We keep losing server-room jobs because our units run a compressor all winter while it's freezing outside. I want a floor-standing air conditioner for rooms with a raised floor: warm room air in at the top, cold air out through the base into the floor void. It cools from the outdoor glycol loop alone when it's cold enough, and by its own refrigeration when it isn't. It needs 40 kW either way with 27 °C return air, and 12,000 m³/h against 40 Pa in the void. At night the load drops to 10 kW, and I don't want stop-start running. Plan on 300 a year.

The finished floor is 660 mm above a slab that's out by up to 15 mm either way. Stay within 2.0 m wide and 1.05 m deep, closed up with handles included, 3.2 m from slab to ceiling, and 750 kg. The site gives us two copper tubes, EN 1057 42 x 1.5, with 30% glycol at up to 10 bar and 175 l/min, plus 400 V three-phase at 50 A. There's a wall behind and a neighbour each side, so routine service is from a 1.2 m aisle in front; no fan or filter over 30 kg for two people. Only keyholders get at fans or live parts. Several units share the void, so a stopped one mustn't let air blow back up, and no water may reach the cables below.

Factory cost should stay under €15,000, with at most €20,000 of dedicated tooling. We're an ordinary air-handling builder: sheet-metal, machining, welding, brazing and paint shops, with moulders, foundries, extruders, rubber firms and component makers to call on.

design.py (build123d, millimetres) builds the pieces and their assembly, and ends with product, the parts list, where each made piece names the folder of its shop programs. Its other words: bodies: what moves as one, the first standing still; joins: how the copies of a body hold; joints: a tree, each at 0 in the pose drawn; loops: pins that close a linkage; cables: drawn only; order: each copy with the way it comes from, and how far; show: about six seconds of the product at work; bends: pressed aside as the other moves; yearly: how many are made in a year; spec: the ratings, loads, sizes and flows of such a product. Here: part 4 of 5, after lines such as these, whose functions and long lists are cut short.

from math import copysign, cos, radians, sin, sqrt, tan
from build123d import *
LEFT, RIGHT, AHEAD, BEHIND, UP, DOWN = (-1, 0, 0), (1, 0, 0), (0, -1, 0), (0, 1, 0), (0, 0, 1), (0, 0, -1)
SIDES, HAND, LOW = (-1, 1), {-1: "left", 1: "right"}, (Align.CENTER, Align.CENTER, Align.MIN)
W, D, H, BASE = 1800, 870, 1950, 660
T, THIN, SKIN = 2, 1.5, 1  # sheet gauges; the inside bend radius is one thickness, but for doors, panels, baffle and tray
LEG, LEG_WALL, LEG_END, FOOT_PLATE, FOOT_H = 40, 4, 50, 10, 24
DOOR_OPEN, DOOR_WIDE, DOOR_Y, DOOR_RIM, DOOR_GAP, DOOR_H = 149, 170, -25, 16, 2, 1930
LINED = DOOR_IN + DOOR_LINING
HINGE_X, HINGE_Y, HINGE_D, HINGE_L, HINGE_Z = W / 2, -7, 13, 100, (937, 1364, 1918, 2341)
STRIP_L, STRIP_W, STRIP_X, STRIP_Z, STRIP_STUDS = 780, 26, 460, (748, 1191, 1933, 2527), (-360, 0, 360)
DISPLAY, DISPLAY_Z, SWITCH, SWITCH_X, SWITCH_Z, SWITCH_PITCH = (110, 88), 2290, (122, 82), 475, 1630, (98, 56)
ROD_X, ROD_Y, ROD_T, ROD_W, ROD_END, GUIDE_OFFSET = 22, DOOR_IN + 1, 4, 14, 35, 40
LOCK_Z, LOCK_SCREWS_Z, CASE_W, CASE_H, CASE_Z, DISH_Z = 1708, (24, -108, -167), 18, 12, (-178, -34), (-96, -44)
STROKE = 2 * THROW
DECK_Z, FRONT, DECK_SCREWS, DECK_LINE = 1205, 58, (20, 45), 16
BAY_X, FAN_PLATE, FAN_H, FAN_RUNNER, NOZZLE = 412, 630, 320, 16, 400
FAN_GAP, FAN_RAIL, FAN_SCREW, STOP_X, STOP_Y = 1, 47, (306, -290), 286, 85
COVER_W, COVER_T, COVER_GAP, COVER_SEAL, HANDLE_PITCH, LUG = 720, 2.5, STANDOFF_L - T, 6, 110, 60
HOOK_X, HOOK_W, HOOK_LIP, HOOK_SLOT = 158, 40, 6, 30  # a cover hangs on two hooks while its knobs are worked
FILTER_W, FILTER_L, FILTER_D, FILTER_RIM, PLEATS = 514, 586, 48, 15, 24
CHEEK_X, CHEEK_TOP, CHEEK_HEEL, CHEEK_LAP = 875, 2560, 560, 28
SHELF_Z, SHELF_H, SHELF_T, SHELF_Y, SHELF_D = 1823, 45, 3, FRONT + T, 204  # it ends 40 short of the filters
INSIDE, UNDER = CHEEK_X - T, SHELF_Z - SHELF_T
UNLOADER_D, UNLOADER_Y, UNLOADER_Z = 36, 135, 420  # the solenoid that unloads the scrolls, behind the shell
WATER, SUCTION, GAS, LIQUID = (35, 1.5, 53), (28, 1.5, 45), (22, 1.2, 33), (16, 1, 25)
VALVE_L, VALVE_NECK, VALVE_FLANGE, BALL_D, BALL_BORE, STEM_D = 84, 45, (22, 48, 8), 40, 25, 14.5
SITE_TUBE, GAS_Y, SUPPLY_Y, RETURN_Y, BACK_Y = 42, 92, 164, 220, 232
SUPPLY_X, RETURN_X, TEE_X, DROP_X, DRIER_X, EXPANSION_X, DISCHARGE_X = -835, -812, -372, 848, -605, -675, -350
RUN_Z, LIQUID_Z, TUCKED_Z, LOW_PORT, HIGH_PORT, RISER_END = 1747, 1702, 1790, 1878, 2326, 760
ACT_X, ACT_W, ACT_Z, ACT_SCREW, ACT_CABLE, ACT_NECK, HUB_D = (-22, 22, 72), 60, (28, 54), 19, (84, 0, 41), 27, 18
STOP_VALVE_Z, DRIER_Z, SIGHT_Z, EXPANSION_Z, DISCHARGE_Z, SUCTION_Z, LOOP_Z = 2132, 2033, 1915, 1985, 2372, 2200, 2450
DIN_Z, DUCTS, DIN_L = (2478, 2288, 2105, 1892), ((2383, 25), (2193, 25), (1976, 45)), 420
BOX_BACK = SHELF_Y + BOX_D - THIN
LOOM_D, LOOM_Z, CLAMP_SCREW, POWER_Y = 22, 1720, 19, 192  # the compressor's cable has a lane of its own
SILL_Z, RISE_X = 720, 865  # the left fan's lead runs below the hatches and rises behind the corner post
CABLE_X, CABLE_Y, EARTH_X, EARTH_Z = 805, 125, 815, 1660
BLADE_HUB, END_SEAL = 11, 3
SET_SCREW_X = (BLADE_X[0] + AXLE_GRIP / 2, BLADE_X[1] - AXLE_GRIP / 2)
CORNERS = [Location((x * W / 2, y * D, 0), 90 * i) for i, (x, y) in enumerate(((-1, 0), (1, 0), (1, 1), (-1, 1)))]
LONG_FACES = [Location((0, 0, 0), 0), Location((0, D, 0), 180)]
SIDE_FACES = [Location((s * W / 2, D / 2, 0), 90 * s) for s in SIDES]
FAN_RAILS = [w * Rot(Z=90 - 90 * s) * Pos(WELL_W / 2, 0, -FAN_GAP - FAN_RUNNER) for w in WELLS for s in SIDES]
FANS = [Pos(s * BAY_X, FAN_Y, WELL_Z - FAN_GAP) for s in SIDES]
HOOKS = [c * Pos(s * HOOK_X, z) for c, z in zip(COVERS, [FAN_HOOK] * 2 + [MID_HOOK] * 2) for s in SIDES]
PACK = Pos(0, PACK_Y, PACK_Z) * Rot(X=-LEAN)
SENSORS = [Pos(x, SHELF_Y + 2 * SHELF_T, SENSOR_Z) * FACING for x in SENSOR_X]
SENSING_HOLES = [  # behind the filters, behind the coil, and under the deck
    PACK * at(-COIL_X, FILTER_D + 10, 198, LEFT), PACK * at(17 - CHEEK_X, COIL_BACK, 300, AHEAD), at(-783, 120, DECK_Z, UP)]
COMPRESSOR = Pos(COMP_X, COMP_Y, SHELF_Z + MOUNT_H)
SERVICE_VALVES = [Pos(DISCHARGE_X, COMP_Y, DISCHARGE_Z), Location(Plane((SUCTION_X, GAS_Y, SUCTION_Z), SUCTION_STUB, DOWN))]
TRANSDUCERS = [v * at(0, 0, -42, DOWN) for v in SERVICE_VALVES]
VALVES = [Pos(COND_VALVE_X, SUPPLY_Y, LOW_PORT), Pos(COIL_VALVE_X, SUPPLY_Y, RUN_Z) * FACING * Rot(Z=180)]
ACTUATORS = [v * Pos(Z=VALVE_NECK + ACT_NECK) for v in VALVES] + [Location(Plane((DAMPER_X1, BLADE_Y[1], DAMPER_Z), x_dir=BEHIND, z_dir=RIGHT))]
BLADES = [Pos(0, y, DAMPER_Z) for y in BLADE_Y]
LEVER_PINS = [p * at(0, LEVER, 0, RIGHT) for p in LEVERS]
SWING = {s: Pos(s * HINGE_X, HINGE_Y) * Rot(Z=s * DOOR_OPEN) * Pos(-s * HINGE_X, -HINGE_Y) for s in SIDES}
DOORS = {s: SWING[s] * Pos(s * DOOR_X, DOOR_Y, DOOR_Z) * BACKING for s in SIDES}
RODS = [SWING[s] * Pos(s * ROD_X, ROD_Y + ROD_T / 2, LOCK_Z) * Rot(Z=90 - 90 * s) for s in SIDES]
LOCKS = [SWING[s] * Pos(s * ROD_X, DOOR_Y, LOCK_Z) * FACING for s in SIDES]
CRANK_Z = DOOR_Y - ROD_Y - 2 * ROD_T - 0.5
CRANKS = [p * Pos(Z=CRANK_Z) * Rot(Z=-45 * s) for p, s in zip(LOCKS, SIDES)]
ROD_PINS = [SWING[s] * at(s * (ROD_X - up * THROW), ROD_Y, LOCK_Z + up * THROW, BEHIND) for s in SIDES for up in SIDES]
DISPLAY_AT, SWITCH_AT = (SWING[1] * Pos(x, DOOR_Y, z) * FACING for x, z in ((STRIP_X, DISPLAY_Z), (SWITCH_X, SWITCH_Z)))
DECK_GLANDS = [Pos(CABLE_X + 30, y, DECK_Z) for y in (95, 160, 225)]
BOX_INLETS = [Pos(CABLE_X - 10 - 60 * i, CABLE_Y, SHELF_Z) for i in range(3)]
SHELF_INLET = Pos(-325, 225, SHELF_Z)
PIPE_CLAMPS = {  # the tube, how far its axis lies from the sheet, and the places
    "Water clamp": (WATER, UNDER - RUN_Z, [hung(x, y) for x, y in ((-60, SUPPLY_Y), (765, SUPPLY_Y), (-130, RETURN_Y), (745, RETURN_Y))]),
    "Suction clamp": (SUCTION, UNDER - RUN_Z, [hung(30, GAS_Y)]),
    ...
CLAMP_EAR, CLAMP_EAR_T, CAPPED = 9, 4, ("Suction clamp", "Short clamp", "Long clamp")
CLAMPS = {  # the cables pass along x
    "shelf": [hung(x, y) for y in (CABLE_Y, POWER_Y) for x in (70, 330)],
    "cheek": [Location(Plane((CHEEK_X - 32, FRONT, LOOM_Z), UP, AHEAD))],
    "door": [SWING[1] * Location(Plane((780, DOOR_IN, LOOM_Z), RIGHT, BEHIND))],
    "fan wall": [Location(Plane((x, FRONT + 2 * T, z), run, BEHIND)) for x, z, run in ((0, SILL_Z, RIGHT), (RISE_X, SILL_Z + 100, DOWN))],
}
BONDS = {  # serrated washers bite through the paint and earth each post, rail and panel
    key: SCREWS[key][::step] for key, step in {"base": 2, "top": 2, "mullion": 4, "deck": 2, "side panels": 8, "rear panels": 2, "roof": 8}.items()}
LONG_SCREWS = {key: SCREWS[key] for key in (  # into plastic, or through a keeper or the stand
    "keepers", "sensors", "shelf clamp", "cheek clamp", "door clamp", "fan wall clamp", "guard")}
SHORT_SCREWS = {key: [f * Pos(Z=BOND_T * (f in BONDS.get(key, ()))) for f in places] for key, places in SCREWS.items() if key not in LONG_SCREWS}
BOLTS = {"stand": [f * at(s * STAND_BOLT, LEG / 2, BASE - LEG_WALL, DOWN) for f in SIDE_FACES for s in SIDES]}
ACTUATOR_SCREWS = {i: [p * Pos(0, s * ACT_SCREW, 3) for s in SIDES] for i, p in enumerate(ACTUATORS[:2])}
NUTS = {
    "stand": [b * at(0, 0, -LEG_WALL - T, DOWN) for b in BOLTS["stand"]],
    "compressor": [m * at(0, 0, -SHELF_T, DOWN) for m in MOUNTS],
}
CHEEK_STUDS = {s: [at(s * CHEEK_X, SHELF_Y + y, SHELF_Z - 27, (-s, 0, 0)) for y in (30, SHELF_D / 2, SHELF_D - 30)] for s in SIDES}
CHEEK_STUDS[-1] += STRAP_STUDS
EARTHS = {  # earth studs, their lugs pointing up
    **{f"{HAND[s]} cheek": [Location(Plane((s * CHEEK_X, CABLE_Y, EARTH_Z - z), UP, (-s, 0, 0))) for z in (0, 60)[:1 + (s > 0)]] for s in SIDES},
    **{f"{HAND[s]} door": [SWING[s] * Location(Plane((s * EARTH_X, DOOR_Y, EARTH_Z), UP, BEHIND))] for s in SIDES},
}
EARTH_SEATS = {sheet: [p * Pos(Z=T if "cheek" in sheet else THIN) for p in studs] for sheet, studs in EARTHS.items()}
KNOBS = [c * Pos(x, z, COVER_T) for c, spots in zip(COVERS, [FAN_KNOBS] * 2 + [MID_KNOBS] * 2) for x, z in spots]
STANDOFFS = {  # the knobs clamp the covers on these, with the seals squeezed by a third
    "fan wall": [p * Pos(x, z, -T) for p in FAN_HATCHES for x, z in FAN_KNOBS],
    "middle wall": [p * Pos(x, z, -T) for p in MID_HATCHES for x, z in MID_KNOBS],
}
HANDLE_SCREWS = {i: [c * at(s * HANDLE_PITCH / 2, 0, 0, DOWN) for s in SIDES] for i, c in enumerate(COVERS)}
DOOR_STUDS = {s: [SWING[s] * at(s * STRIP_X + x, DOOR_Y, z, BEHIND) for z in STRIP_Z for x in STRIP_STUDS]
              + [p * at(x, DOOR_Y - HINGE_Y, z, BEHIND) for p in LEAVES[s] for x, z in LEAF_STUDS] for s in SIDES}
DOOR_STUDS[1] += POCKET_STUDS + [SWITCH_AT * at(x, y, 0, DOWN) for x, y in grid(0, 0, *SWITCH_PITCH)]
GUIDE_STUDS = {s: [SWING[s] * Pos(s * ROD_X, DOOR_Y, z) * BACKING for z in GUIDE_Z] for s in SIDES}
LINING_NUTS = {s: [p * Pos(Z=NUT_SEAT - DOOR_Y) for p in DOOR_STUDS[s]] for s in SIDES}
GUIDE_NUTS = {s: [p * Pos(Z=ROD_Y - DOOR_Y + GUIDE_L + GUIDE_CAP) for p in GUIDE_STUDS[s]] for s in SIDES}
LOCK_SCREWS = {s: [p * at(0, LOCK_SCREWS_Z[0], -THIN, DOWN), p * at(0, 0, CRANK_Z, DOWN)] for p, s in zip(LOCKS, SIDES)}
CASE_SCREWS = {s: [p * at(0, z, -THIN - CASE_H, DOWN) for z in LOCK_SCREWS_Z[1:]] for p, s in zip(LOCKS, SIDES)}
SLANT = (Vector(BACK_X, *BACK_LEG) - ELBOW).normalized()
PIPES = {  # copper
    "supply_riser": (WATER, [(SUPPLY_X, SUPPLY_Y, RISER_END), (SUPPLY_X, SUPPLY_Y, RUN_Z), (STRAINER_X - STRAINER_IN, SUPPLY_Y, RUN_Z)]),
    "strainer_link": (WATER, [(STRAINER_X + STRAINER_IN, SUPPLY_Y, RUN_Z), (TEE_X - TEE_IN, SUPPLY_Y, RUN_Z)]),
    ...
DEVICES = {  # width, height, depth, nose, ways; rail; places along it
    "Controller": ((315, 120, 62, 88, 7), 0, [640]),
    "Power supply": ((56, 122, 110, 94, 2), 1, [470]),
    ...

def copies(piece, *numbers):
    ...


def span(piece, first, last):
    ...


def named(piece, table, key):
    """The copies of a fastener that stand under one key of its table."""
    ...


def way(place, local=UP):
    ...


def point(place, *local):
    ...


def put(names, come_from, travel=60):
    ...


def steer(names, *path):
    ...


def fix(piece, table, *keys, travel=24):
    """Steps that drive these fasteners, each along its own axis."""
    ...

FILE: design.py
def screw(*keys):
    return [step for key in keys for step in (
        fix("Long screw", LONG_SCREWS, key, travel=20) if key in LONG_SCREWS
        else fix("Bonding washer", BONDS, *[key] * (key in BONDS)) + fix("Screw", SHORT_SCREWS, key, travel=18))]

def earth(sheet):
    """Steps that press a sheet's earth studs in from behind and fit them."""
    axis = way(EARTHS[sheet][0])
    return [put(named(f"Earth {piece}", EARTHS, sheet), scaled(axis, s), 24) for piece, s in (("stud", -1), ("washer", 1), ("lug", 1), ("nut", 1))]


def group(name, steps, *path):
    return [{"group": name, "steps": steps}, {"put": ["@" + name], "path": [list(p) for p in path]}]


def shut_round(*names):
    """Spring clips, which are opened and laid round their tube."""
    return [{"put": [name], "in_place": "opened"} for name in names]


def scaled(axis, length):
    return [v * length for v in axis]


def bought(name, finish, material, grams, **more):
    return {"bought": name, "finish": finish, "material": material, "grams": grams, **more}


def thread(male, d, pitch, start, end):
    return {"male": male, "d": d, "pitch": pitch, "from": list(start), "to": list(end)}


BLACK, GREY, ZINC, PLASTIC = "#2b2a2b paint", "#8c8c90 paint", "zinc steel", "black plastic"
MADE = [
    ("mild steel S235", GREY, "Stand leg, Foot plate, Long stand rail, Side stand rail, Long brace, Side brace"),
    ("steel DC01", BLACK, "Corner post, Long rail, Side rail, Centre post, Side panel, Rear panel, Roof, Left door, Right door, Document pocket"),
    ("galvanised steel DX51D", ZINC, "Left guard, Right guard, Corner bracket, Post cleat, Cheek tie, Shelf stay, Fan deck, Fan well, Fan rail, Fan wall, Middle wall, "
     "Fan cover, Middle cover, Cover rib, Cover hook, Left cheek, Right cheek, Top baffle, Filter rail, Top filter rail, Shelf, Sensor plate, "
     "Condenser strap, Switch box, Box floor, Box lid, Damper side, Idle end, Bearing wall, Drive end, Door strip, Lower lock rod, Upper lock rod, Catch"),
    ("mild steel S235", ZINC, "Lock crank, Blade lever, Blade link, End axle, Lever axle, Drive axle"),
    ("stainless steel 304", "stainless steel", "Condensate tray, Drain stub"),
    ("aluminium 6063-T6", "aluminium", "Blade, Keeper"),
    ("foam", "#2b2a2b", "Left door lining, Right door lining, Fan cover seal, Middle cover seal, Side lining, Lower rear lining, Upper rear lining"),
    ("felt", "#55555a", "End seal"),
    ("copper", "copper", ", ".join(name.replace("_", " ").capitalize() for name in PIPES)),
]
FOOT = "levelling foot M10 x 80, base 36, 400 kg"
FAN = "EC radial plug fan 450, 400 V 1150 W, 6000 CFM 900 Pa"
COILS = "finned coil block 1550 x 1185: glycol coil 45 kW, 10 bar, with vents and drain cock; R410A evaporator 46 kW, 30 bar, with distributor"
VALVE = "two-way control ball valve DN 25, Cv 29, brazing ends 35, 16 bar"
ACTUATOR = "rotary valve actuator 24 V 3 W, 10 Nm, 90 degrees, self-locking gear with end stops"
DAMPER_DRIVE = "rotary damper actuator with shaft clamp, 24 V 3 W, 10 Nm, 90 degrees, self-locking gear with end stops"
HINGE = "cabinet hinge 13 x 100, stainless, one half to weld on and one to bolt on, 90 kg a pair"
LOCK = "cabinet lever lock with key cylinder, 90 degrees with detents and end stops, square spindle 7"
ON_OFF = "on-off cam switch for the control circuit, door-mounted, 24 V 10 A, with detents"
GLAND = "cable gland M32 x 1.5, cable 11 to 21 mm, nylon"
BOUGHT = {
    "Foot stud": bought(FOOT, ZINC, "steel", 60, threads=[thread(True, 10, 1.5, (0, 0, 0), (0, 0, 80))]),
    "Foot base": bought(FOOT, PLASTIC, "PA6", 10),
    "Door gasket": bought("self-adhesive soft PU foam strip 12 x 18, 5 kPa at 25% squeeze, joined to a frame", "black", "foam", 150),
    "Cover handle": bought("bridge handle, 110 between M5 inserts", PLASTIC, "PA6", 50,
                           threads=[thread(False, 5, 0.8, (s * HANDLE_PITCH / 2, 0, 0), (s * HANDLE_PITCH / 2, 0, 11)) for s in SIDES]),
    **{name: bought("captive star knob 24, M5 x 10 stud", PLASTIC, "steel", 9, threads=[thread(True, 5, 0.8, (0, 0, 0), (0, 0, -10))])
       for name in ("Cover knob", "Stop knob")},
    "Rail screw": bought("captive panel screw M6 x 12, hexagon socket", ZINC, "steel", 16, threads=[thread(True, 6, 1, (0, 0, 0), (0, 0, -12))]),
    "Fan": bought(FAN, ZINC, "steel", 19000,
                  threads=[thread(False, 6, 1, (s * FAN_SCREW[0], FAN_SCREW[1], -FAN_RUNNER), (s * FAN_SCREW[0], FAN_SCREW[1], -T)) for s in SIDES]),
    "Fan impeller": bought(FAN, "aluminium", "aluminium", 5000),
    "Drain hose": bought("condensate hose 21 x 28 with trap", "black", "rubber EPDM", 350),
    "Hose clip": bought("spring band hose clip 28, band 9 x 0.8", "stainless steel", "stainless spring steel 301", 6, flexible=True),
    "Filter": bought("pleated panel air filter 514 x 586 x 48 with pull tab, ISO 16890 Coarse 90%", "#d4d4cc plastic", "polyester fleece", 900),
    "Coil fins": bought(COILS, "aluminium", "aluminium", 35000),
    "Water coil": bought(COILS, "copper", "copper", 14000),
    "Evaporator": bought(COILS, "copper", "copper", 14000),
    "Air pressure switch": bought("differential air pressure switch 50 to 500 Pa, 24 V", "#dcd8d4 plastic", "PC", 120),
    "Air probe": bought("duct probe for air temperature and humidity, stem 8 x 200, 24 V", "light grey plastic", "PC", 90),
    "Water probe": bought("NTC temperature probe in a spring clip 35", ZINC, "steel", 6, flexible=True),
    "Suction probe": bought("NTC temperature probe in a spring clip 28", ZINC, "steel", 5, flexible=True),
    "Pressure transducer": bought("refrigerant pressure transducer 0 to 45 bar, 24 V, M10 x 1", PLASTIC, "stainless steel 304", 60,
                                  threads=[thread(True, 10, 1, (0, 0, 0), (0, 0, -9))]),
    "Condenser": bought("brazed plate condenser 60 kW, R410A 45 bar, glycol 16 bar, insulated", "#333335 paint", "stainless steel 316", 24000),
    "Compressor": bought("hermetic digital scroll compressor R410A, 400 V 12900 W 34 A, with pressure cut-outs, and a 24 V unloader for 10 to 100% of its capacity",
                         "#303032 paint", "steel", 60000),
    **{name: bought(f"compressor service valve with gauge port, angle, brazing ends {size[0]}, 45 bar", "brass", "brass", grams,
                    threads=[thread(False, 10, 1, (0, 0, -42), (0, 0, -30))])
       for name, size, grams in (("Discharge valve", GAS, 450), ("Suction valve", SUCTION, 600))},
    "Rubber mount": bought("compressor mounting grommet 42 x 30, neck 19", "black", "rubber NR", 40),
    "Mount sleeve": bought("steel spacer sleeve 8.2 x 11 x 43", ZINC, "steel", 14),
    "Mount washer": bought("large washer M8, ISO 7093, 8.4 x 24 x 2", ZINC, "steel", 6),
    "Tee": bought("brazing tee 35", "brass", "brass", 260),
    "Union": bought("brazing elbow union 35 with air vent", "brass", "brass", 380),
    "Inlet union": bought("long brazing union 35", "brass", "brass", 420),
    "Strainer": bought("Y-strainer with screw cap, brazing ends 35, 16 bar", "brass", "brass", 650),
    "Coupling": bought("brazing reducer, tube 42 to 35", "copper", "copper", 110),
    **{name: bought(f"rubber-lined pipe clamp {size[0]}, M6 boss, {reach:g} to the axis", ZINC, "steel", round(size[0] + reach / 2), threads=[
        thread(False, 6, 1, (0, 0, 0), (0, 0, 14)),
        *[thread(False, 5, 0.8, (0, y, reach), (0, y, reach - CLAMP_EAR_T)) for s in SIDES for y in [s * (size[0] / 2 + CLAMP_EAR)] if name in CAPPED]])
       for name, (size, reach, _) in PIPE_CLAMPS.items()},
    "Suction clamp cap": bought("cap of a rubber-lined two-screw pipe clamp 28", ZINC, "steel", 20),
    "Liquid clamp cap": bought("cap of a rubber-lined two-screw pipe clamp 16", ZINC, "steel", 15),
    "Stop valve": bought("refrigerant stop valve, brazing ends 16, 45 bar", "brass", "brass", 150),
    "Drier": bought("filter-drier, brazing ends 16, 45 bar", "#252527 paint", "steel", 700),
    "Sight glass": bought("moisture sight glass, brazing ends 16, 45 bar", "brass", "brass", 250),
    "Expansion valve": bought("electronic expansion valve 50 kW R410A, 24 V 7 W, 45 bar, copper tails", "copper", "stainless steel 304", 400),
    "Water valve": bought(VALVE, "brass", "brass", 600, threads=[
        thread(False, 5, 0.8, (0, s * ACT_SCREW, VALVE_NECK + VALVE_FLANGE[2]), (0, s * ACT_SCREW, VALVE_NECK)) for s in SIDES]),
    "Valve ball": bought(VALVE, "stainless steel", "stainless steel 316", 220),
    "Actuator neck": bought("insulating neck between ball valve and actuator, 27 high", "#85878b plastic", "PPS-GF40", 60),
    "Actuator": bought(ACTUATOR, "#f58a1f plastic", "PC-ABS V0", 450),
    "Actuator hub": bought(ACTUATOR, "#303032 paint", "steel", 60),
    "Damper actuator": bought(DAMPER_DRIVE, "#f58a1f plastic", "PC-ABS V0", 450),
    "Shaft clamp": bought(DAMPER_DRIVE, ZINC, "steel", 90),
    "Pipe grommet": bought("rubber grommet for a 50 mm hole, 50 x 35, 2 mm panel", "black", "rubber EPDM", 10),
    "Hose grommet": bought("push-in hose grommet 35 x 28 for 2 mm sheet", "black", "rubber EPDM", 5),
    "Box grommet": bought("rubber grommet for a 40 mm hole, 40 x 32, 1.5 mm panel", "black", "rubber EPDM", 6),
    "Shelf grommet": bought("rubber grommet for a 35 mm hole, 35 x 28, 3 mm panel", "black", "rubber EPDM", 5),
    "Liquid grommet": bought("rubber grommet for a 22 mm hole, 22 x 16, 3 mm panel", "black", "rubber EPDM", 3),
    "Cable gland": bought(GLAND, "light grey plastic", "PA6", 32, threads=[thread(True, 32, 1.5, (0, 0, 0), (0, 0, -9))]),
    "Gland nut": bought("locknut M32 x 1.5, nylon", "light grey plastic", "PA6", 6, threads=[thread(False, 32, 1.5, (0, 0, 0), (0, 0, 7))]),
    "Rear seal": bought("self-adhesive foam strip 15 x 3", "black", "foam", 8),
    "Baffle seal": bought("self-adhesive foam strip 15 x 6", "black", "foam", 16),
    "Cable clamp": bought("nylon cable saddle 22 with a boss for a 4.8 screw", PLASTIC, "PA6", 8),
    "Bonding washer": bought("serrated lock washer M5, DIN 6798 A", ZINC, "steel", 0.2),
    "Rod guide": bought("rod guide for a slotted flat lock rod 14 x 4, on an M5 stud", ZINC, "zinc", 18),
    "Earth washer": bought("serrated lock washer M6, DIN 6798 A", ZINC, "steel", 0.4),
    "Earth lug": bought("uninsulated crimp ring terminal M6, 10 mm2", "tin", "copper", 2),
    "Device rail": bought("top-hat rail EN 60715 35 x 7.5, 420 long", ZINC, "steel", 140),
    "Narrow duct": bought("slotted wiring duct 25 x 80", "#a9adb8 plastic", "PVC", 150),
    "Narrow duct lid": bought("snap-on lid for a wiring duct 25", "#a9adb8 plastic", "PVC", 30),
    "Wide duct": bought("slotted wiring duct 45 x 80", "#a9adb8 plastic", "PVC", 180),
    "Wide duct lid": bought("snap-on lid for a wiring duct 45", "#a9adb8 plastic", "PVC", 50),
    "Controller": bought("programmable air-conditioning controller for DIN rail, 24 V 20 W", "#77777b plastic", "PC-ABS V0", 900),
    "Power supply": bought("DIN-rail power supply 400 V to 24 V 120 W", "#e4e4e4 plastic", "PC-ABS V0", 700),
    "Safety relay": bought("DIN-rail safety relay 24 V", "#e03a40 plastic", "PC-ABS V0", 200),
    "Transformer": bought("enclosed control transformer for DIN rail, 400 V to 24 V 100 VA", "#a0a0a2 plastic", "PC-ABS V0", 2400),
    "Network module": bought("DIN-rail network module 24 V 3 W", "#35509c plastic", "PC-ABS V0", 150),
    "Motor breaker": bought("motor circuit breaker for DIN rail, 3-pole 400 V, 32 to 40 A", "#e8e8e8 plastic", "PA6-GF30 V0", 330),
    "Small breaker": bought("circuit breaker for DIN rail, 3-pole 400 V, 1.6 to 2.5 A", "#e8e8e8 plastic", "PA6-GF30 V0", 280),
    "End bracket": bought("snap-on DIN-rail end bracket 8", "#8e8e96 plastic", "PA6 V0", 12),
    "Contactor": bought("contactor for DIN rail, 3-pole 400 V 40 A, coil 24 V", "#808084 plastic", "PA6-GF30 V0", 300),
    "Phase monitor": bought("DIN-rail phase monitor 400 V", "#9a9a9e plastic", "PC-ABS V0", 120),
    "Terminal block": bought("DIN-rail terminal block, 24 ways, 400 V 57 A", "#8e8e96 plastic", "PA6 V0", 400),
    "Fuse holder": bought("DIN-rail fuse holder with fuse 400 V 6 A", "#dcdcdc plastic", "PA6 V0", 120),
    "Supply isolator": bought("DIN-rail main switch-disconnector, 3-pole 400 V 63 A, lockable, with N and PE terminals", "#e8e8e8 plastic", "PA6 V0", 250),
    "Blade seal": bought("damper blade seal, lip 12 x 0.8, with a barbed foot for a groove 2.8", "black", "rubber EPDM", 55),
    "Side seal": bought("self-adhesive lip seal, foot 12, lip 12 x 0.8", "black", "rubber EPDM", 35),
    "Blade bush": bought("damper bush 20 for a square axle 10", PLASTIC, "PA6", 3),
    "Hinge post half": bought(HINGE, "stainless steel", "stainless steel 304", 65),
    "Hinge door half": bought(HINGE, "stainless steel", "stainless steel 304", 250),
    "Hinge pin": bought("headed hinge pin 6 x 100, knurled under its head", "stainless steel", "stainless steel 420", 24),  # greased
    "Lock plate": bought(LOCK, PLASTIC, "zinc", 220, threads=[thread(False, 4, 0.7, (0, z, 0), (0, z, 8.5)) for z in LOCK_SCREWS_Z]),
    "Lock case": bought("rear case for a cabinet lever lock, 18 x 144", "#1c1c1c paint", "zinc", 110),
    "Lock handle": bought(LOCK, PLASTIC, "zinc", 180, threads=[thread(False, 4, 0.7, (0, 0, CRANK_Z + 0.2), (0, 0, CRANK_Z + 9))]),
    "Display": bought("snap-in display terminal 24 V 3 W", "#1c1c1c plastic", "PC-ABS V0", 350),
    "Unit switch": bought(ON_OFF, "#242424 plastic", "PA6-GF30 V0", 400),
    "Unit switch shaft": bought(ON_OFF, ZINC, "steel", 15, threads=[thread(False, 3, 0.5, (0, 0, 14), (0, 0, 6))]),
    "Unit switch knob": bought("switch knob 44 for a square shaft 5.5", "red plastic", "PA6", 15),
    **{piece: {"bought": size} for size, pieces in {
        "TAPPING 4.8x9.5": "Screw", "TAPPING 4.8x16": "Long screw", "ISO4017 M8x20": "Bolt", "ISO4017 M8x60": "Mount bolt",
        "ISO7045 M3x16": "Knob screw", "ISO7045 M5x10": "Handle screw, Clamp screw", "ISO7045 M5x30": "Actuator screw",
        "ISO7045 M4x8": "Lock screw", "ISO7045 M4x20": "Case screw", "ISO4026 M5x6": "Set screw",  # all three with thread-locking fluid
        "ISO7040 M5": "Lining nut, Guide nut", "ISO7040 M6": "Cheek nut, Link nut, Stay nut", "ISO7040 M8": "Nut", "ISO4032 M6": "Earth nut",
        "ISO4035 M10": "Foot nut", "ISO4035 M12x1.5": "Roof gland nut", "GLAND M12": "Roof gland", "NYLON M5": "Guide washer", "ISO2338 4x8": "Crank pin",
        "STUD M5x16": "Guide stud", "STUD M5x20": "Door stud", "STUD M6x16": "Cheek stud, Lever stud, Earth stud, Stay stud",
        "STUD M6x12": "Clamp stud", "STANDOFF M5x6": "Standoff", "CLINCH M5": "Stop nut",
    }.items() for piece in pieces.split(", ")},
}
PIECES = {piece: {"folder": piece.lower().replace(" ", "_"), "material": material, "finish": finish}
          for material, finish, pieces in MADE for piece in pieces.split(", ")} | BOUGHT
for piece in ("Lock screw", "Case screw"):
    PIECES[piece]["finish"] = ZINC
PIECES["Foot plate"]["threads"] = [thread(False, 10, 1.5, (0, 0, 0), (0, 0, FOOT_PLATE))]
PIECES["Blade"]["threads"] = [thread(False, 5, 0.8, (x, -BLADE_HUB, 0), (x, -5.2, 0)) for x in SET_SCREW_X]

COVER_NAMES = span("Fan cover", 1, 2) + span("Middle cover", 1, 2)
DUCT_NAMES = span("Narrow duct", 1, 2) + ["Wide duct-1"]
AXLES = ["Lever axle-1", "Drive axle-1", "Lever axle-2", "Lever axle-3"]
CLIPPED = [(f"{name}-{i + 1}", rail + 1) for name, (_, rail, places) in DEVICES.items() for i in range(len(places))]
CIRCUITS = [  # each piece is brazed to the next
    "Coupling-1, Supply riser, Strainer, Strainer link, Tee-1, Valve link, Water valve-2, Coil supply, Water coil, Coil return, Tee-2, "
    "Return riser, Coupling-2",
    "Tee-1, Condenser supply, Water valve-1, Condenser link, Inlet union, Condenser, Condenser outlet, Union, Condenser return, Tee-2",
    "Compressor, Discharge valve, Hot gas line, Condenser, Liquid loop, Stop valve, Drier, Sight glass, Liquid link, Expansion valve, "
    "Injection line, Evaporator, Suction line, Suction valve, Compressor",
]
CLAMPED = {  # each clamp and strap, and the tube that it grips
    "Water clamp-1": "Coil supply", "Water clamp-2": "Coil supply", "Water clamp-3": "Coil return", "Water clamp-4": "Coil return",
    "Suction clamp-1": "Suction line", "Short clamp-1": "Injection line", "Long clamp-1": "Injection line", "Supply clamp-1": "Supply riser",
    "Return clamp-1": "Return riser", "Water probe-1": "Supply riser", "Suction probe-1": "Suction line", "Hose clip-1": "Drain hose"}
BODIES = {"frame": ["Stand leg-1"], "link": ["Blade link-1"], "unit switch": ["Unit switch shaft-1", "Unit switch knob-1", "Knob screw-1"]}

JOINS = [
    *[[a, b, "solder"] for line in CIRCUITS for run in [put(line, UP)["put"]] for a, b in zip(run, run[1:])],  # silver-brazed by torch, with wet rags on the grommets
    *[[f"Foot plate-{i}", f"Stand leg-{i}", "weld"] for i in range(1, 5)],  # MAG
    *[[f"{kind} {rail}-{i}", f"Stand leg-{leg}", "weld"] for rail in ("stand rail", "brace")
      for kind, ends in (("Long", ((1, 2), (3, 4))), ("Side", ((1, 4), (2, 3)))) for i, legs in enumerate(ends, 1) for leg in legs],
    *[[f"Damper side-{i}", f"{end}-1", "weld"] for i in (1, 2) for end in ("Idle end", "Bearing wall", "Drive end")],  # spot welds
    ["Drain stub-1", "Condensate tray-1", "weld"], ["Drain hose-1", "Drain stub-1", "press"],  # the hose is stretched over the stub
    *[[name, f"{wall.capitalize()}-1", "press"] for wall in STANDOFFS for name in named("Standoff", STANDOFFS, wall)],
    *[[f"{kind} cover seal-{i}", f"{kind} wall-1", "glue"] for kind in ("Fan", "Middle") for i in (1, 2)],
    *[[f"Side lining-{i}", f"Side panel-{i}", "glue"] for i in (1, 2)],
    ["Rear seal-1", "Fan deck-1", "glue"], ["Rear seal-2", "Rear panel-1", "glue"], ["Baffle seal-1", "Top baffle-1", "glue"],
    *[[f"{half} rear lining-1", f"Rear panel-{i}", "glue"] for i, half in enumerate(("Lower", "Upper"), 1)],
    *[[name.replace("-", " lid-"), name, "snap"] for name in DUCT_NAMES],
    *[[f"Cover rib-{i}", f"Middle cover-{i}", "weld"] for i in (1, 2)],  # spot welds, as are the next two
    *[[f"Cover hook-{i + 1}", COVER_NAMES[i // 2], "weld"] for i in range(len(HOOKS))],
    *[[f"Fan rail-{i + 1}", f"Fan well-{i // 2 + 1}", "weld"] for i in range(len(FAN_RAILS))],
    *[[f"Stop nut-{i}", f"Fan rail-{2 * i}", "press"] for i in (1, 2)],
    *[[clamp, f"{tube}-1", "clamp"] for clamp, tube in CLAMPED.items()],
    *[[stud, "Shelf-1", "press"] for stud in span("Clamp stud", 1, 7) + span("Stay stud", 1, 2)],
    *[[stud, "Fan deck-1", "press"] for stud in span("Clamp stud", 8, 9)],
    ["End seal-1", "Idle end-1", "glue"], ["End seal-2", "Bearing wall-1", "glue"], ["Side seal-1", "Damper side-2", "glue"],
    ["Side seal-2", "Damper side-1", "glue"],
    *[[f"Door gasket-{i}", post, "glue"] for i in (1, 2) for post in (f"Corner post-{i}", "Centre post-1")],
    *[[name, f"Device rail-{rail}", "snap"] for name, rail in CLIPPED],
    *[[f"{kind} grommet-{i}", f"{sheet}-1", "snap"] for kind, sheets in (
        ("Pipe", ["Fan deck"] * 2), ("Hose", ["Fan deck"]), ("Box", ["Box floor"] * 3 + ["Box lid"]), ("Shelf", ["Shelf"] * 2), ("Liquid", ["Shelf"] * 3))
      for i, sheet in enumerate(sheets, 1)],
    *[[stud, f"{sheet.capitalize()}-1", "press"] for sheet in EARTHS for stud in named("Earth stud", EARTHS, sheet)],
    *[[stud, f"{HAND[s].capitalize()} cheek-1", "press"] for s in SIDES for stud in named("Cheek stud", CHEEK_STUDS, s)],
    *[[name, "Coil fins-1", "rests"] for name in span("Filter", 1, 6)],
    ["Display-1", "Right door-1", "snap"],
]
JOINTS, LOOPS = [], []


def hinge(name, on, place, axis=UP, **more):
    JOINTS.append({"name": name, "type": "hinge", "on": on, "moves": name, "at": point(place), "axis": way(place, axis), **more})


for i, (fan, valve, name) in enumerate(zip(FANS, VALVES, ("condenser valve", "coil valve")), 1):
    BODIES[f"fan {i}"], BODIES[name] = [f"Fan impeller-{i}"], [f"Valve ball-{i}", f"Actuator hub-{i}"]
    hinge(f"fan {i}", "frame", fan, DOWN)
    hinge(name, "frame", valve, range=[0, 90], holds_by=[f"Actuator-{i}", f"Actuator hub-{i}"])

for i, (blade, bar) in enumerate(zip(BLADES, AXLES), 1):
    BODIES[f"blade {i}"] = [bar, *copies("Blade bush", i, i + 4), *copies("Set screw", i, i + 4),
                            *[f"{p}-{i}" for p in ("Blade", "End axle", "Blade lever", "Lever stud", "Link nut")]]
    JOINS += [[f"Blade lever-{i}", bar, "weld"], [f"Lever stud-{i}", f"Blade lever-{i}", "press"]]
    if i > 1:
        BODIES[f"blade {i}"].append(f"Blade seal-{i - 1}")
        JOINS.append([f"Blade seal-{i - 1}", f"Blade-{i}", "snap"])
    if i == 2:
        BODIES["blade 2"].append("Shaft clamp-1")
        hinge("blade 2", "frame", blade, RIGHT, range=[0, 90], holds_by=["Damper actuator-1", "Shaft clamp-1"])
        hinge("link", "blade 2", LEVER_PINS[1])
    else:
        hinge(f"blade {i}", "frame", blade, RIGHT)
        LOOPS.append({"between": ["link", f"blade {i}"], "at": point(LEVER_PINS[i - 1]), "axis": list(RIGHT)})

DOOR_STEPS = {}
for i, s in enumerate(SIDES, 1):
    leaf, lock = f"{HAND[s]} door", f"{HAND[s]} lock"
    skin, lining = f"{leaf.capitalize()}-1", f"{leaf.capitalize()} lining-1"
    halves, knuckles, pins, strips, catches = (span(p, 4 * i - 3, 4 * i) for p in ("Hinge door half", "Hinge post half", "Hinge pin", "Door strip", "Catch"))
    nuts, guide_nuts, washers, guides, screws, case_screws = (named(p, table, s) for p, table in (
        ("Lining nut", LINING_NUTS), ("Guide nut", GUIDE_NUTS), ("Guide washer", GUIDE_STUDS), ("Rod guide", GUIDE_STUDS),
        ("Lock screw", LOCK_SCREWS), ("Case screw", CASE_SCREWS)))
    studs = named("Door stud", DOOR_STUDS, s) + named("Guide stud", GUIDE_STUDS, s)
    BODIES[leaf] = [skin, lining, f"Lock plate-{i}", f"Lock case-{i}", *halves, *pins, *strips, *studs, *nuts, *guide_nuts, *washers, *guides, screws[0], *case_screws]
    BODIES[leaf] += [name for piece in ("stud", "washer", "lug", "nut") for name in named(f"Earth {piece}", EARTHS, leaf)]
    BODIES[lock] = [f"Lock handle-{i}", f"Lock crank-{i}", screws[1]]
    JOINS += [[p, f"Corner post-{i}", "weld"] for p in knuckles]  # TIG
    JOINS += [[p, half, "press"] for p, half in zip(pins, halves)] + [[p, skin, "press"] for p in studs] + [[lining, skin, "glue"]]
    hinge(leaf, "frame", Pos(s * HINGE_X, HINGE_Y, LOCK_Z), (0, 0, -s), range=[DOOR_OPEN - DOOR_WIDE, DOOR_OPEN], after={lock: 90}, holds_by="hand")
    hinge(lock, leaf, LOCKS[i - 1], (0, 0, s), range=[0, 90], holds_by=[f"Lock plate-{i}", f"Lock handle-{i}"])
    inward, outward, rod_steps = way(DOORS[s]), way(DOORS[s], DOWN), []
    for k, (end, axis) in enumerate((("lower", UP), ("upper", DOWN))):
        name, bar, peg, tongues = f"{HAND[s]} {end} rod", f"{end.capitalize()} lock rod-{i}", f"Crank pin-{2 * i - 1 + k}", catches[2 * k:2 * k + 2]
        BODIES[name] = [bar, peg, *tongues]
        JOINS += [[p, bar, "weld"] for p in (peg, *tongues)]  # the pin is plug-welded, the catches spot-welded
        JOINTS.append({"name": name, "type": "slide", "on": leaf, "moves": name, "at": point(RODS[i - 1]), "axis": list(axis), "range": [0, STROKE]})
        LOOPS.append({"between": [lock, name], "type": "slot", "at": point(ROD_PINS[2 * i - 2 + k], 0, 0, 1.5 * ROD_T), "axis": inward,
                      "along": way(CRANKS[i - 1], RIGHT)})
        rod_steps += group(name, [put([bar], UP), put([peg, *tongues], inward)], scaled(inward, 60))
    DOOR_STEPS[s] = [
        put([skin], UP), put(studs, outward), *earth(leaf), put([lining], inward), put(halves + strips, inward),
        *[put("Document pocket", inward), put("Display", outward, 90), put("Unit switch, Unit switch shaft", inward),
          put("Unit switch knob", outward), put("Knob screw", outward), put("Cable clamp-6", inward), *screw("door clamp")] * (s > 0),
        put(nuts, inward), put([f"Lock plate-{i}", f"Lock handle-{i}"], outward), put(f"Lock case-{i}", inward), put([screws[0], *case_screws], inward),
        put(washers, inward), *rod_steps, put(guides, inward), put(guide_nuts, inward), put(f"Lock crank-{i}", inward), put(screws[1:], inward)]
BODIES["right door"] += ["Document pocket-1", "Display-1", "Unit switch-1", "Cable clamp-6", *named("Long screw", LONG_SCREWS, "door clamp")]
hinge("unit switch", "right door", SWITCH_AT, range=[0, 90], holds_by=["Unit switch-1", "Unit switch shaft-1"])

OUT = [way(f, AHEAD) for f in LONG_FACES + SIDE_FACES]  # front, back, left, right
INWARD = [way(c, (0.70711, 0.70711, 0)) for c in CORNERS]
UPSTREAM = way(PACK, AHEAD)


def rails(long, side, first=1):
    return [put(f"{name}-{first + i % 2}", OUT[i]) for i, name in enumerate((long, long, side, side))]


SWITCH_BOX = [
    put("Switch box", UP), put("Box floor", DOWN), put(span("Box grommet", 1, 3), UP, 20),
    put("Device rail-4", UP, 800), *[step for i, name in reversed(list(enumerate(DUCT_NAMES))) for step in (
        put([name], UP, 800), *screw(f"duct {i}"), steer([name.replace("-", " lid-")], (0, -10, 0), (0, 0, 800)), put(f"Device rail-{i + 1}", UP, 800))],
    *screw("box rails"), *[put([name for name, _ in CLIPPED if ("bracket" in name) == last], AHEAD, 200) for last in (False, True)],
    put("Box lid", UP), *screw("box ends"), put("Box grommet-4", UP, 20)]
COIL = [put("Coil fins, Water coil, Evaporator", UP), put("Filter rail-1", UPSTREAM), *screw("low rail")]
COOLING = [
    put("Shelf", UP), put(span("Clamp stud", 1, 7), UP), put(span("Shelf grommet", 1, 2) + span("Liquid grommet", 1, 3), UP, 20),
    put(span("Stay stud", 1, 2), BEHIND, 24), put("Shelf stay", AHEAD), put(span("Stay nut", 1, 2), AHEAD),
    put(list(CLAMPED)[:7], DOWN), put(span("Cable clamp", 1, 4), DOWN), *screw("shelf clamp"),
    put(span("Rubber mount", 1, 4), UP), put(span("Mount sleeve", 1, 4), UP), put("Compressor", UP),
    *[steer(copies(piece, *pair), (0, 0, lift), (0, 150 * s, 0))
      for piece, lift in (("Mount washer", 10), ("Mount bolt", 62)) for s, pair in zip(SIDES, ((1, 3), (2, 4)))], *fix("Nut", NUTS, "compressor"),
    *group("switch box", SWITCH_BOX, (0, 0, 100)), *screw("box"), put("Sensor plate", DOWN), *screw("sensor plate"),
    put("Discharge valve", LEFT), put("Hot gas line", UP), put("Suction valve", way(SERVICE_VALVES[1], LEFT)), put("Suction line", DOWN, 420),
    put("Suction clamp cap", DOWN, 20), put(span("Clamp screw", 1, 2), DOWN, 20),
    put("Liquid link", DOWN, 200), put("Sight glass", UP), put("Drier", UP), put("Stop valve", UP), put("Liquid loop", UP),
    put("Injection line", DOWN, 200), put("Expansion valve", UP),
    put("Liquid clamp cap-1, Liquid clamp cap-2", DOWN, 20), put(span("Clamp screw", 3, 6), DOWN, 20),
    put("Condenser supply", UP, 100), put("Water valve-1, Valve ball-1", LEFT), put("Condenser link", LEFT), put("Inlet union", LEFT),
    put("Tee-1", DOWN, 30), put("Strainer link", LEFT), put("Strainer", LEFT), put("Supply riser", LEFT),
    put("Valve link", RIGHT), steer("Water valve-2, Valve ball-2", (20, 0, 0), (0, 0, -3), (0, -250, 0)), put("Coil supply", RIGHT, 1100),
    put("Condenser return", UP, 100), put("Union", -SLANT), put("Condenser outlet", LEFT), put("Tee-2", DOWN), put("Coil return", RIGHT, 1700),
    *group("condenser", [put("Condenser", UP), put(span("Condenser strap", 1, 2), RIGHT, 200)], (-20, 0, 0), (0, 0, 600)),
    *group("coil", COIL, (0, 0, -20), (0, 700, 0)),
    *shut_round("Water probe-1", "Suction probe-1"), put("Pressure transducer-1", DOWN, 20), put("Pressure transducer-2", UP, 20),
    *[put(names, way(valve)) for i, valve in enumerate(VALVES, 1) for names in (f"Actuator neck-{i}", f"Actuator-{i}, Actuator hub-{i}")],
    *fix("Actuator screw", ACTUATOR_SCREWS, 0, 1, travel=60),
    put(span("Air pressure switch", 1, 2), AHEAD), *screw("sensors"),
    *[step for s in SIDES for step in group(
        f"{HAND[s]} cheek", [put(f"{HAND[s].capitalize()} cheek", UP), put(named("Cheek stud", CHEEK_STUDS, s), (s, 0, 0)), *earth(f"{HAND[s]} cheek"),
                             *[put("Cable clamp-5", AHEAD), *screw("cheek clamp")] * (s > 0)], (200 * s, 0, 0))],
    steer("Cheek nut-3", (14, 0, 0), (0, 0, -30)), put(span("Cheek nut", 4, 5), RIGHT, 14),
    *[steer(copies("Cheek nut", *nuts), (-46 * s, 0, 0), *[(0, -rear, 0)] * bool(rear), (0, 0, -27), (0, -250, 0))
      for s, nuts, rear in ((-1, [2], 72), (-1, [1], 0), (1, [8], 144), (1, [7], 72), (1, [6], 0))],
    *group("tray", [put("Condensate tray", UP), put("Drain stub", way(PACK, DOWN))], scaled(way(PACK), -60), (0, 0, -250)),
    put(span("Cheek tie", 1, 2), AHEAD), put("Air probe-1", AHEAD, 220), put(named("Screw", SHORT_SCREWS, "probes")[:2], AHEAD, 18),
    *screw("coil", "tray", "tray ends", "straps", "ties"), put("Return riser", DOWN, 1000),
    put("Top baffle", way(PACK, BEHIND)), *screw("baffle"),
    steer(span("Filter", 1, 3), scaled(way(PACK), 2 * FILTER_L + 40)), steer(span("Filter", 4, 6), scaled(way(PACK), FILTER_L + 40)),
    put("Top filter rail", UPSTREAM), *screw("high rail")]
DAMPER = [
    put("Damper side-1", UP), put("Idle end, Bearing wall", BEHIND), put("Damper side-2", BEHIND),
    put("End seal-1", RIGHT), put("End seal-2", LEFT),
    put(span("Blade bush", 1, 4), RIGHT), put(span("Blade bush", 5, 8), LEFT), put(span("Blade", 1, 4), UP, 200), put(span("Blade seal", 1, 3), UP),
    *[step for i, bar in enumerate(AXLES, 1) for step in group(
        f"axle {i}", [put(bar, UP), put(f"Blade lever-{i}", RIGHT, 100), put(f"Lever stud-{i}", LEFT)], (150, 0, 0))],
    put(span("End axle", 1, 4), LEFT, 100), put(span("Set screw", 1, 8), AHEAD, 20), put("Blade link", RIGHT), put(span("Link nut", 1, 4), RIGHT),
    put("Drive end", RIGHT, 100), *[steer(f"Side seal-{i}", (0, 10 * s, 0), (0, 0, 120)) for i, s in enumerate(SIDES, 1)],
    put("Damper actuator, Shaft clamp", RIGHT), *screw("damper actuator")]
DECK_STEPS = [
    put("Fan deck", UP), put(span("Clamp stud", 8, 9), LEFT), put("Supply clamp, Return clamp", RIGHT),
    *[step for i in (1, 2) for step in group(
        f"well {i}", [put(f"Fan well-{i}", UP), put(f"Fan rail-{2 * i - 1}", LEFT), put(f"Fan rail-{2 * i}", RIGHT), put(f"Stop nut-{i}", DOWN)], (0, 0, -150))],
    *screw("wells"), put(span("Pipe grommet", 1, 2) + ["Hose grommet-1"], UP, 20), put(span("Cable gland", 1, 3), UP), put(span("Gland nut", 1, 3), DOWN),
    put("Air probe-2", UP, 220), put(named("Screw", SHORT_SCREWS, "probes")[2:], UP, 18),
    *group("middle wall", [put("Middle wall", UP), put(named("Standoff", STANDOFFS, "middle wall"), BEHIND),
                           put(span("Middle cover seal", 1, 2), AHEAD)], (0, 0, 100)), *screw("middle wall")]
ORDER = [  # welded pieces are welded and coated first, and the shelf is held in a fixture
    put(span("Stand leg", 1, 4), UP), put(span("Foot plate", 1, 4), DOWN, 30), *rails("Long stand rail", "Side stand rail"), *rails("Long brace", "Side brace"),
    *[step for i in range(1, 5) for step in group(f"foot {i}", [put(f"Foot stud-{i}, Foot base-{i}", UP), put(f"Foot nut-{i}", UP, 70)], (0, 0, -70))],
    *rails("Long rail", "Side rail"), *fix("Bolt", BOLTS, "stand"),
    *[steer([n], (0, 0, 16), scaled(OUT[2 + k // 2], -60)) for k, n in enumerate(span("Nut", 1, 4))],
    *[put(f"Corner bracket-{i + 1}", INWARD[i]) for i in range(4)],
    *[step for i in (1, 2) for step in group(
        f"post {i}", [put(f"Corner post-{i}", UP), put(span("Hinge post half", 4 * i - 3, 4 * i), OUT[i + 1])], scaled(INWARD[i - 1], -80))],
    *[put(f"Corner post-{i}", scaled(INWARD[i - 1], -1)) for i in (3, 4)], *screw("base"), put("Post cleat-1", UP), *screw("low cleat"),
    *group("fan wall", [put("Fan wall", UP), put(named("Standoff", STANDOFFS, "fan wall"), BEHIND), put(span("Fan cover seal", 1, 2), AHEAD),
                        put(span("Cable clamp", 7, 8), BEHIND), *screw("fan wall clamp")], (0, 0, 2000)),
    *screw("fan wall"),
    *group("deck", DECK_STEPS, (0, 0, 2000)), *screw("deck", "deck rear", "deck front"),
    *group("cooling", COOLING, (0, 0, 1900)), *screw("cheeks"), steer(span("Coupling", 1, 2), (0, 0, -300), (0, -400, 0)),
    {"put": ["Drain hose-1"], "in_place": "threaded"},  # fed up through the deck and pushed onto the stub
    *shut_round("Hose clip-1"),
    *rails("Long rail", "Side rail", 3), *[put(f"Corner bracket-{i + 5}", INWARD[i]) for i in range(4)], *screw("top", "tie rail"),
    put("Post cleat-2", DOWN), *screw("high cleat"), put("Centre post", AHEAD), *screw("mullion", "stay post"),
    put(span("Keeper", 1, 8), AHEAD), *screw("keepers"),
    *[put(f"Fan-{i}, Fan impeller-{i}", AHEAD, 900) for i in (1, 2)], put(span("Rail screw", 1, 4), DOWN, 20), put(span("Stop knob", 1, 2), DOWN, 20),
    *[steer(f"{HAND[s].capitalize()} guard", (0, 0, -100), (-20 * s, 0, 0), (0, -1000, 0)) for s in SIDES], steer(named("Long screw", LONG_SCREWS, "guard"), (0, 0, -100), (0, -1000, 0)),
    *[step for i, name in enumerate(COVER_NAMES) for step in group(
        f"cover {i + 1}", [put(name, UP), *[put(f"Cover rib-{i - 1}", BEHIND)] * (i > 1), put(span("Cover hook", 2 * i + 1, 2 * i + 2), BEHIND),
                           put(f"Cover handle-{i + 1}", AHEAD), *fix("Handle screw", HANDLE_SCREWS, i)], (0, 0, HOOK_LIP + 0.5), (0, -350, 0))],
    put(span("Cover knob", 1, len(KNOBS)), AHEAD, 20), put(span("Door gasket", 1, 2), AHEAD),
    *[step for i in (1, 2) for step in group(
        f"side {i}", [put(f"Side panel-{i}", UP), put(f"Side lining-{i}", OUT[4 - i])], scaled(OUT[i + 1], 80))],
    put("Rear seal-1, Baffle seal", BEHIND), *group("lower rear", [put("Rear panel-1", UP), put("Rear seal-2", UP), put("Lower rear lining", AHEAD)], (0, 80, 0)),
    *group("upper rear", [put("Rear panel-2", UP), put("Upper rear lining", AHEAD)], (0, 80, 0)), *screw("side panels", "rear panels"),
    *group("roof", [put("Roof", UP), put("Roof gland", UP), put("Roof gland nut", DOWN)], (0, 0, 100)), *screw("roof"),
    *group("damper", DAMPER, (0, 0, 100)), *screw("damper"),
    *[step for s in SIDES for step in group(f"{HAND[s]} door", DOOR_STEPS[s], (s * 150, -90, 0))], put(span("Hinge pin", 1, 8), UP, 110),
]


def cable(d, colour, *spots):
    """A cable through these points; one on a moving body is (body, point)."""
    spots = [s if isinstance(s[0], str) else ("frame", s) for s in spots]
    line = [Vector(*p) for _, p in spots]
    heads = [(line[min(i + 1, len(line) - 1)] - line[max(i - 1, 0)]).normalized() for i in range(len(line))]
    return {"d": d, "finish": colour, "through": [[body, [round(v, 1) for v in p], [round(v, 3) for v in h]] for (body, p), h in zip(spots, heads)]}


def terminal(name, copy, end, x=0):
    """An upper (1) or lower (-1) terminal of a device in the switch box, x from its middle."""
    (_, h, d, _, _), rail, places = DEVICES[name]
    return places[copy] + x, BOX_BACK - 7.5 - d / 2, DIN_Z[rail] + end * h / 2


def wire(duct, a, b):
    """From one terminal into a duct, along it and out to another."""
    (x0, y0, _), (x1, y1, _), z = terminal(*a), terminal(*b), DUCTS[duct][0]
    run = [(x0 + (x1 - x0) * u, (y0 + y1) / 2, z) for u in (0.05, 0.5, 0.95)] if abs(x1 - x0) > 20 else []
    return cable(4, PANEL_WIRE, terminal(*a), *run, terminal(*b))


def inlet(number, x):
    """Up through an inlet of the switch box and along its floor to the terminal block."""
    u, v, z = point(BOX_INLETS[number])
    end = terminal("Terminal block", 0, -1, x)
    return [(u, v, z - 10), (u, v, z + 8), (u - 25, v + 20, z + 18), (end[0] + 12, end[1], z + 18), end]

def through(clamp, *along):
    return [point(clamp, x, 0, LOOM_D / 2) for x in along]

def loom(x, way_out, y=CABLE_Y, number=2):
    """Along the underside of the shelf, through the clamps of the lane at y, to an inlet."""
    clamped = [p for clamp in CLAMPS["shelf"] if clamp.position.Y == y for p in through(clamp, -10, 10)]
    z = UNDER - LOOM_D / 2
    return [(x, y, z), *clamped, (600, y, z - 4), point(BOX_INLETS[number], -12, 0, z - 8 - SHELF_Z), *inlet(number, way_out)]


def riser(gland):
    """From under the deck, through a gland and up to the shelf."""
    x, y, z = point(DECK_GLANDS[gland])
    return [(x, y, z - 60), (x, y, z + 50), (CABLE_X, CABLE_Y, 1440), (CABLE_X, CABLE_Y, RUN_Z)]


def on_door(side, *spot):
    return f"{HAND[side]} door", point(SWING[side], *spot)


def round_post(side, z):
    """The slack loop from the frame to a door."""
    return [(side * 820, 5, z), on_door(side, side * 865, LINED + 55, z), on_door(side, side * 825, LINED + 12, z)]


def lug(sheet, number=0):
    return sheet if "door" in sheet else "frame", point(EARTH_SEATS[sheet][number], 16, 0, 3.5)


RUBBER, EARTH, PANEL_WIRE = "black rubber", "#9db82a plastic", "#9a9aa0 plastic"
MAINS_INLET = [point(BOX_INLETS[0], 0, 0, z) for z in (-10, 10)]
BREAKERS = [("Motor breaker", 0), *[("Small breaker", i) for i in range(3)]]
SHELF_PASS = [*[point(SHELF_INLET, 0, 0, z) for z in (30, -8)], point(SHELF_INLET, 8, -45, -22)]
TO_DOOR = [(CABLE_X - 25, 105, RUN_Z + 23), (815, 70, RUN_Z + 21), (838, 47, RUN_Z + 5), *through(CLAMPS["cheek"][0], 12, -12), *round_post(1, LOOM_Z - 30),
           *[("right door", p) for p in through(CLAMPS["door"][0], 12, -12)], on_door(1, 740, LINED - 5, LOOM_Z)]
FAN_LEADS = [  # with slack, clear of both fans' way out
    [point(FANS[0], 100, 0, -305), point(FANS[0], 220, 0, -340), (-130, 400, 735), (-120, 140, SILL_Z),
     *through(CLAMPS["fan wall"][0], -40, 60, 400, 660, 750), point(CLAMPS["fan wall"][0], 830, -25, LOOM_D / 2),
     *through(CLAMPS["fan wall"][1], 15, -30, -100), (850, 130, 1040)],
    [point(FANS[1], 100, 0, -305), point(FANS[1], 330, 0, -340), (835, 330, 1000)]]
TAP_TUBES = [  # the first switch watches the filters, the second the fans
    [point(SENSORS[0], -19, -33, 8), point(SENSORS[0], -25, -50, -10), (-783, 130, 1640), (-787, 290, 1640),
     *[point(SENSING_HOLES[0], 0, 0, z) for z in (8, -4)]],
    [point(SENSORS[1], -19, -33, 8), point(SENSORS[1], -25, -52, -12), (-783, 120, 1625), (-783, 250, 1625), (17 - CHEEK_X, 285, 1660),
     *[point(SENSING_HOLES[1], 0, 0, z) for z in (30, -20)]],
    [point(SENSORS[1], 19, -33, 8), point(SENSORS[1], 10, -62, -12), (-783, 100, 1600), *[point(SENSING_HOLES[2], 0, 0, z) for z in (40, -30)]]]
CABLES = [
    cable(20, RUBBER, point(DECK_GLANDS[0], 0, 0, BASE - DECK_Z), *riser(0), *MAINS_INLET, terminal("Supply isolator", 0, -1)),  # 5 x 10 mm2
    wire(2, ("Supply isolator", 0, 1), ("Terminal block", 0, 1, 105)),
    cable(6, RUBBER, *inlet(1, 20)[::-1], *TO_DOOR, on_door(1, SWITCH_X + SWITCH[0] / 2, LINED - 5, SWITCH_Z)),  # frees the safety relay
    cable(6, RUBBER, *inlet(1, 30)[::-1], *TO_DOOR, on_door(1, 600, LINED - 4, 2000), on_door(1, STRIP_X + DISPLAY[0] / 2, LINED - 4, DISPLAY_Z)),
    cable(17, RUBBER, point(COMPRESSOR, -135, 0, 268), point(COMPRESSOR, -150, 65, 190), *SHELF_PASS[:2], point(SHELF_INLET, 20, -20, -28),
          *loom(-240, 65, POWER_Y, 1)),  # 4 x 10 mm2
    cable(5, RUBBER, *[point(COMPRESSOR, x, UNLOADER_Y - 15, UNLOADER_Z) for x in (-UNLOADER_D / 2, -60)], (-290, 265, 2200), (-310, 240, 2000),
          *SHELF_PASS, *loom(-260, -40)),
    *[cable(11, RUBBER, *lead, *riser(i), *inlet(2, 35 + 10 * i)) for i, lead in enumerate(FAN_LEADS, 1)],
    cable(5, RUBBER, point(ACTUATORS[0], *ACT_CABLE), (-405, 175, 1985), (-350, 210, 1930), *SHELF_PASS, *loom(-260, 10)),
    cable(5, RUBBER, *[(EXPANSION_X, BACK_Y, EXPANSION_Z + z) for z in (45, 60)], (-570, 240, 2020), (-400, 235, 1900), *SHELF_PASS, *loom(-260, -10)),
    cable(5, RUBBER, *[point(TRANSDUCERS[0], 0, 0, z) for z in (30, 45)], (-350, 200, 2220), *SHELF_PASS, *loom(-260, -20)),
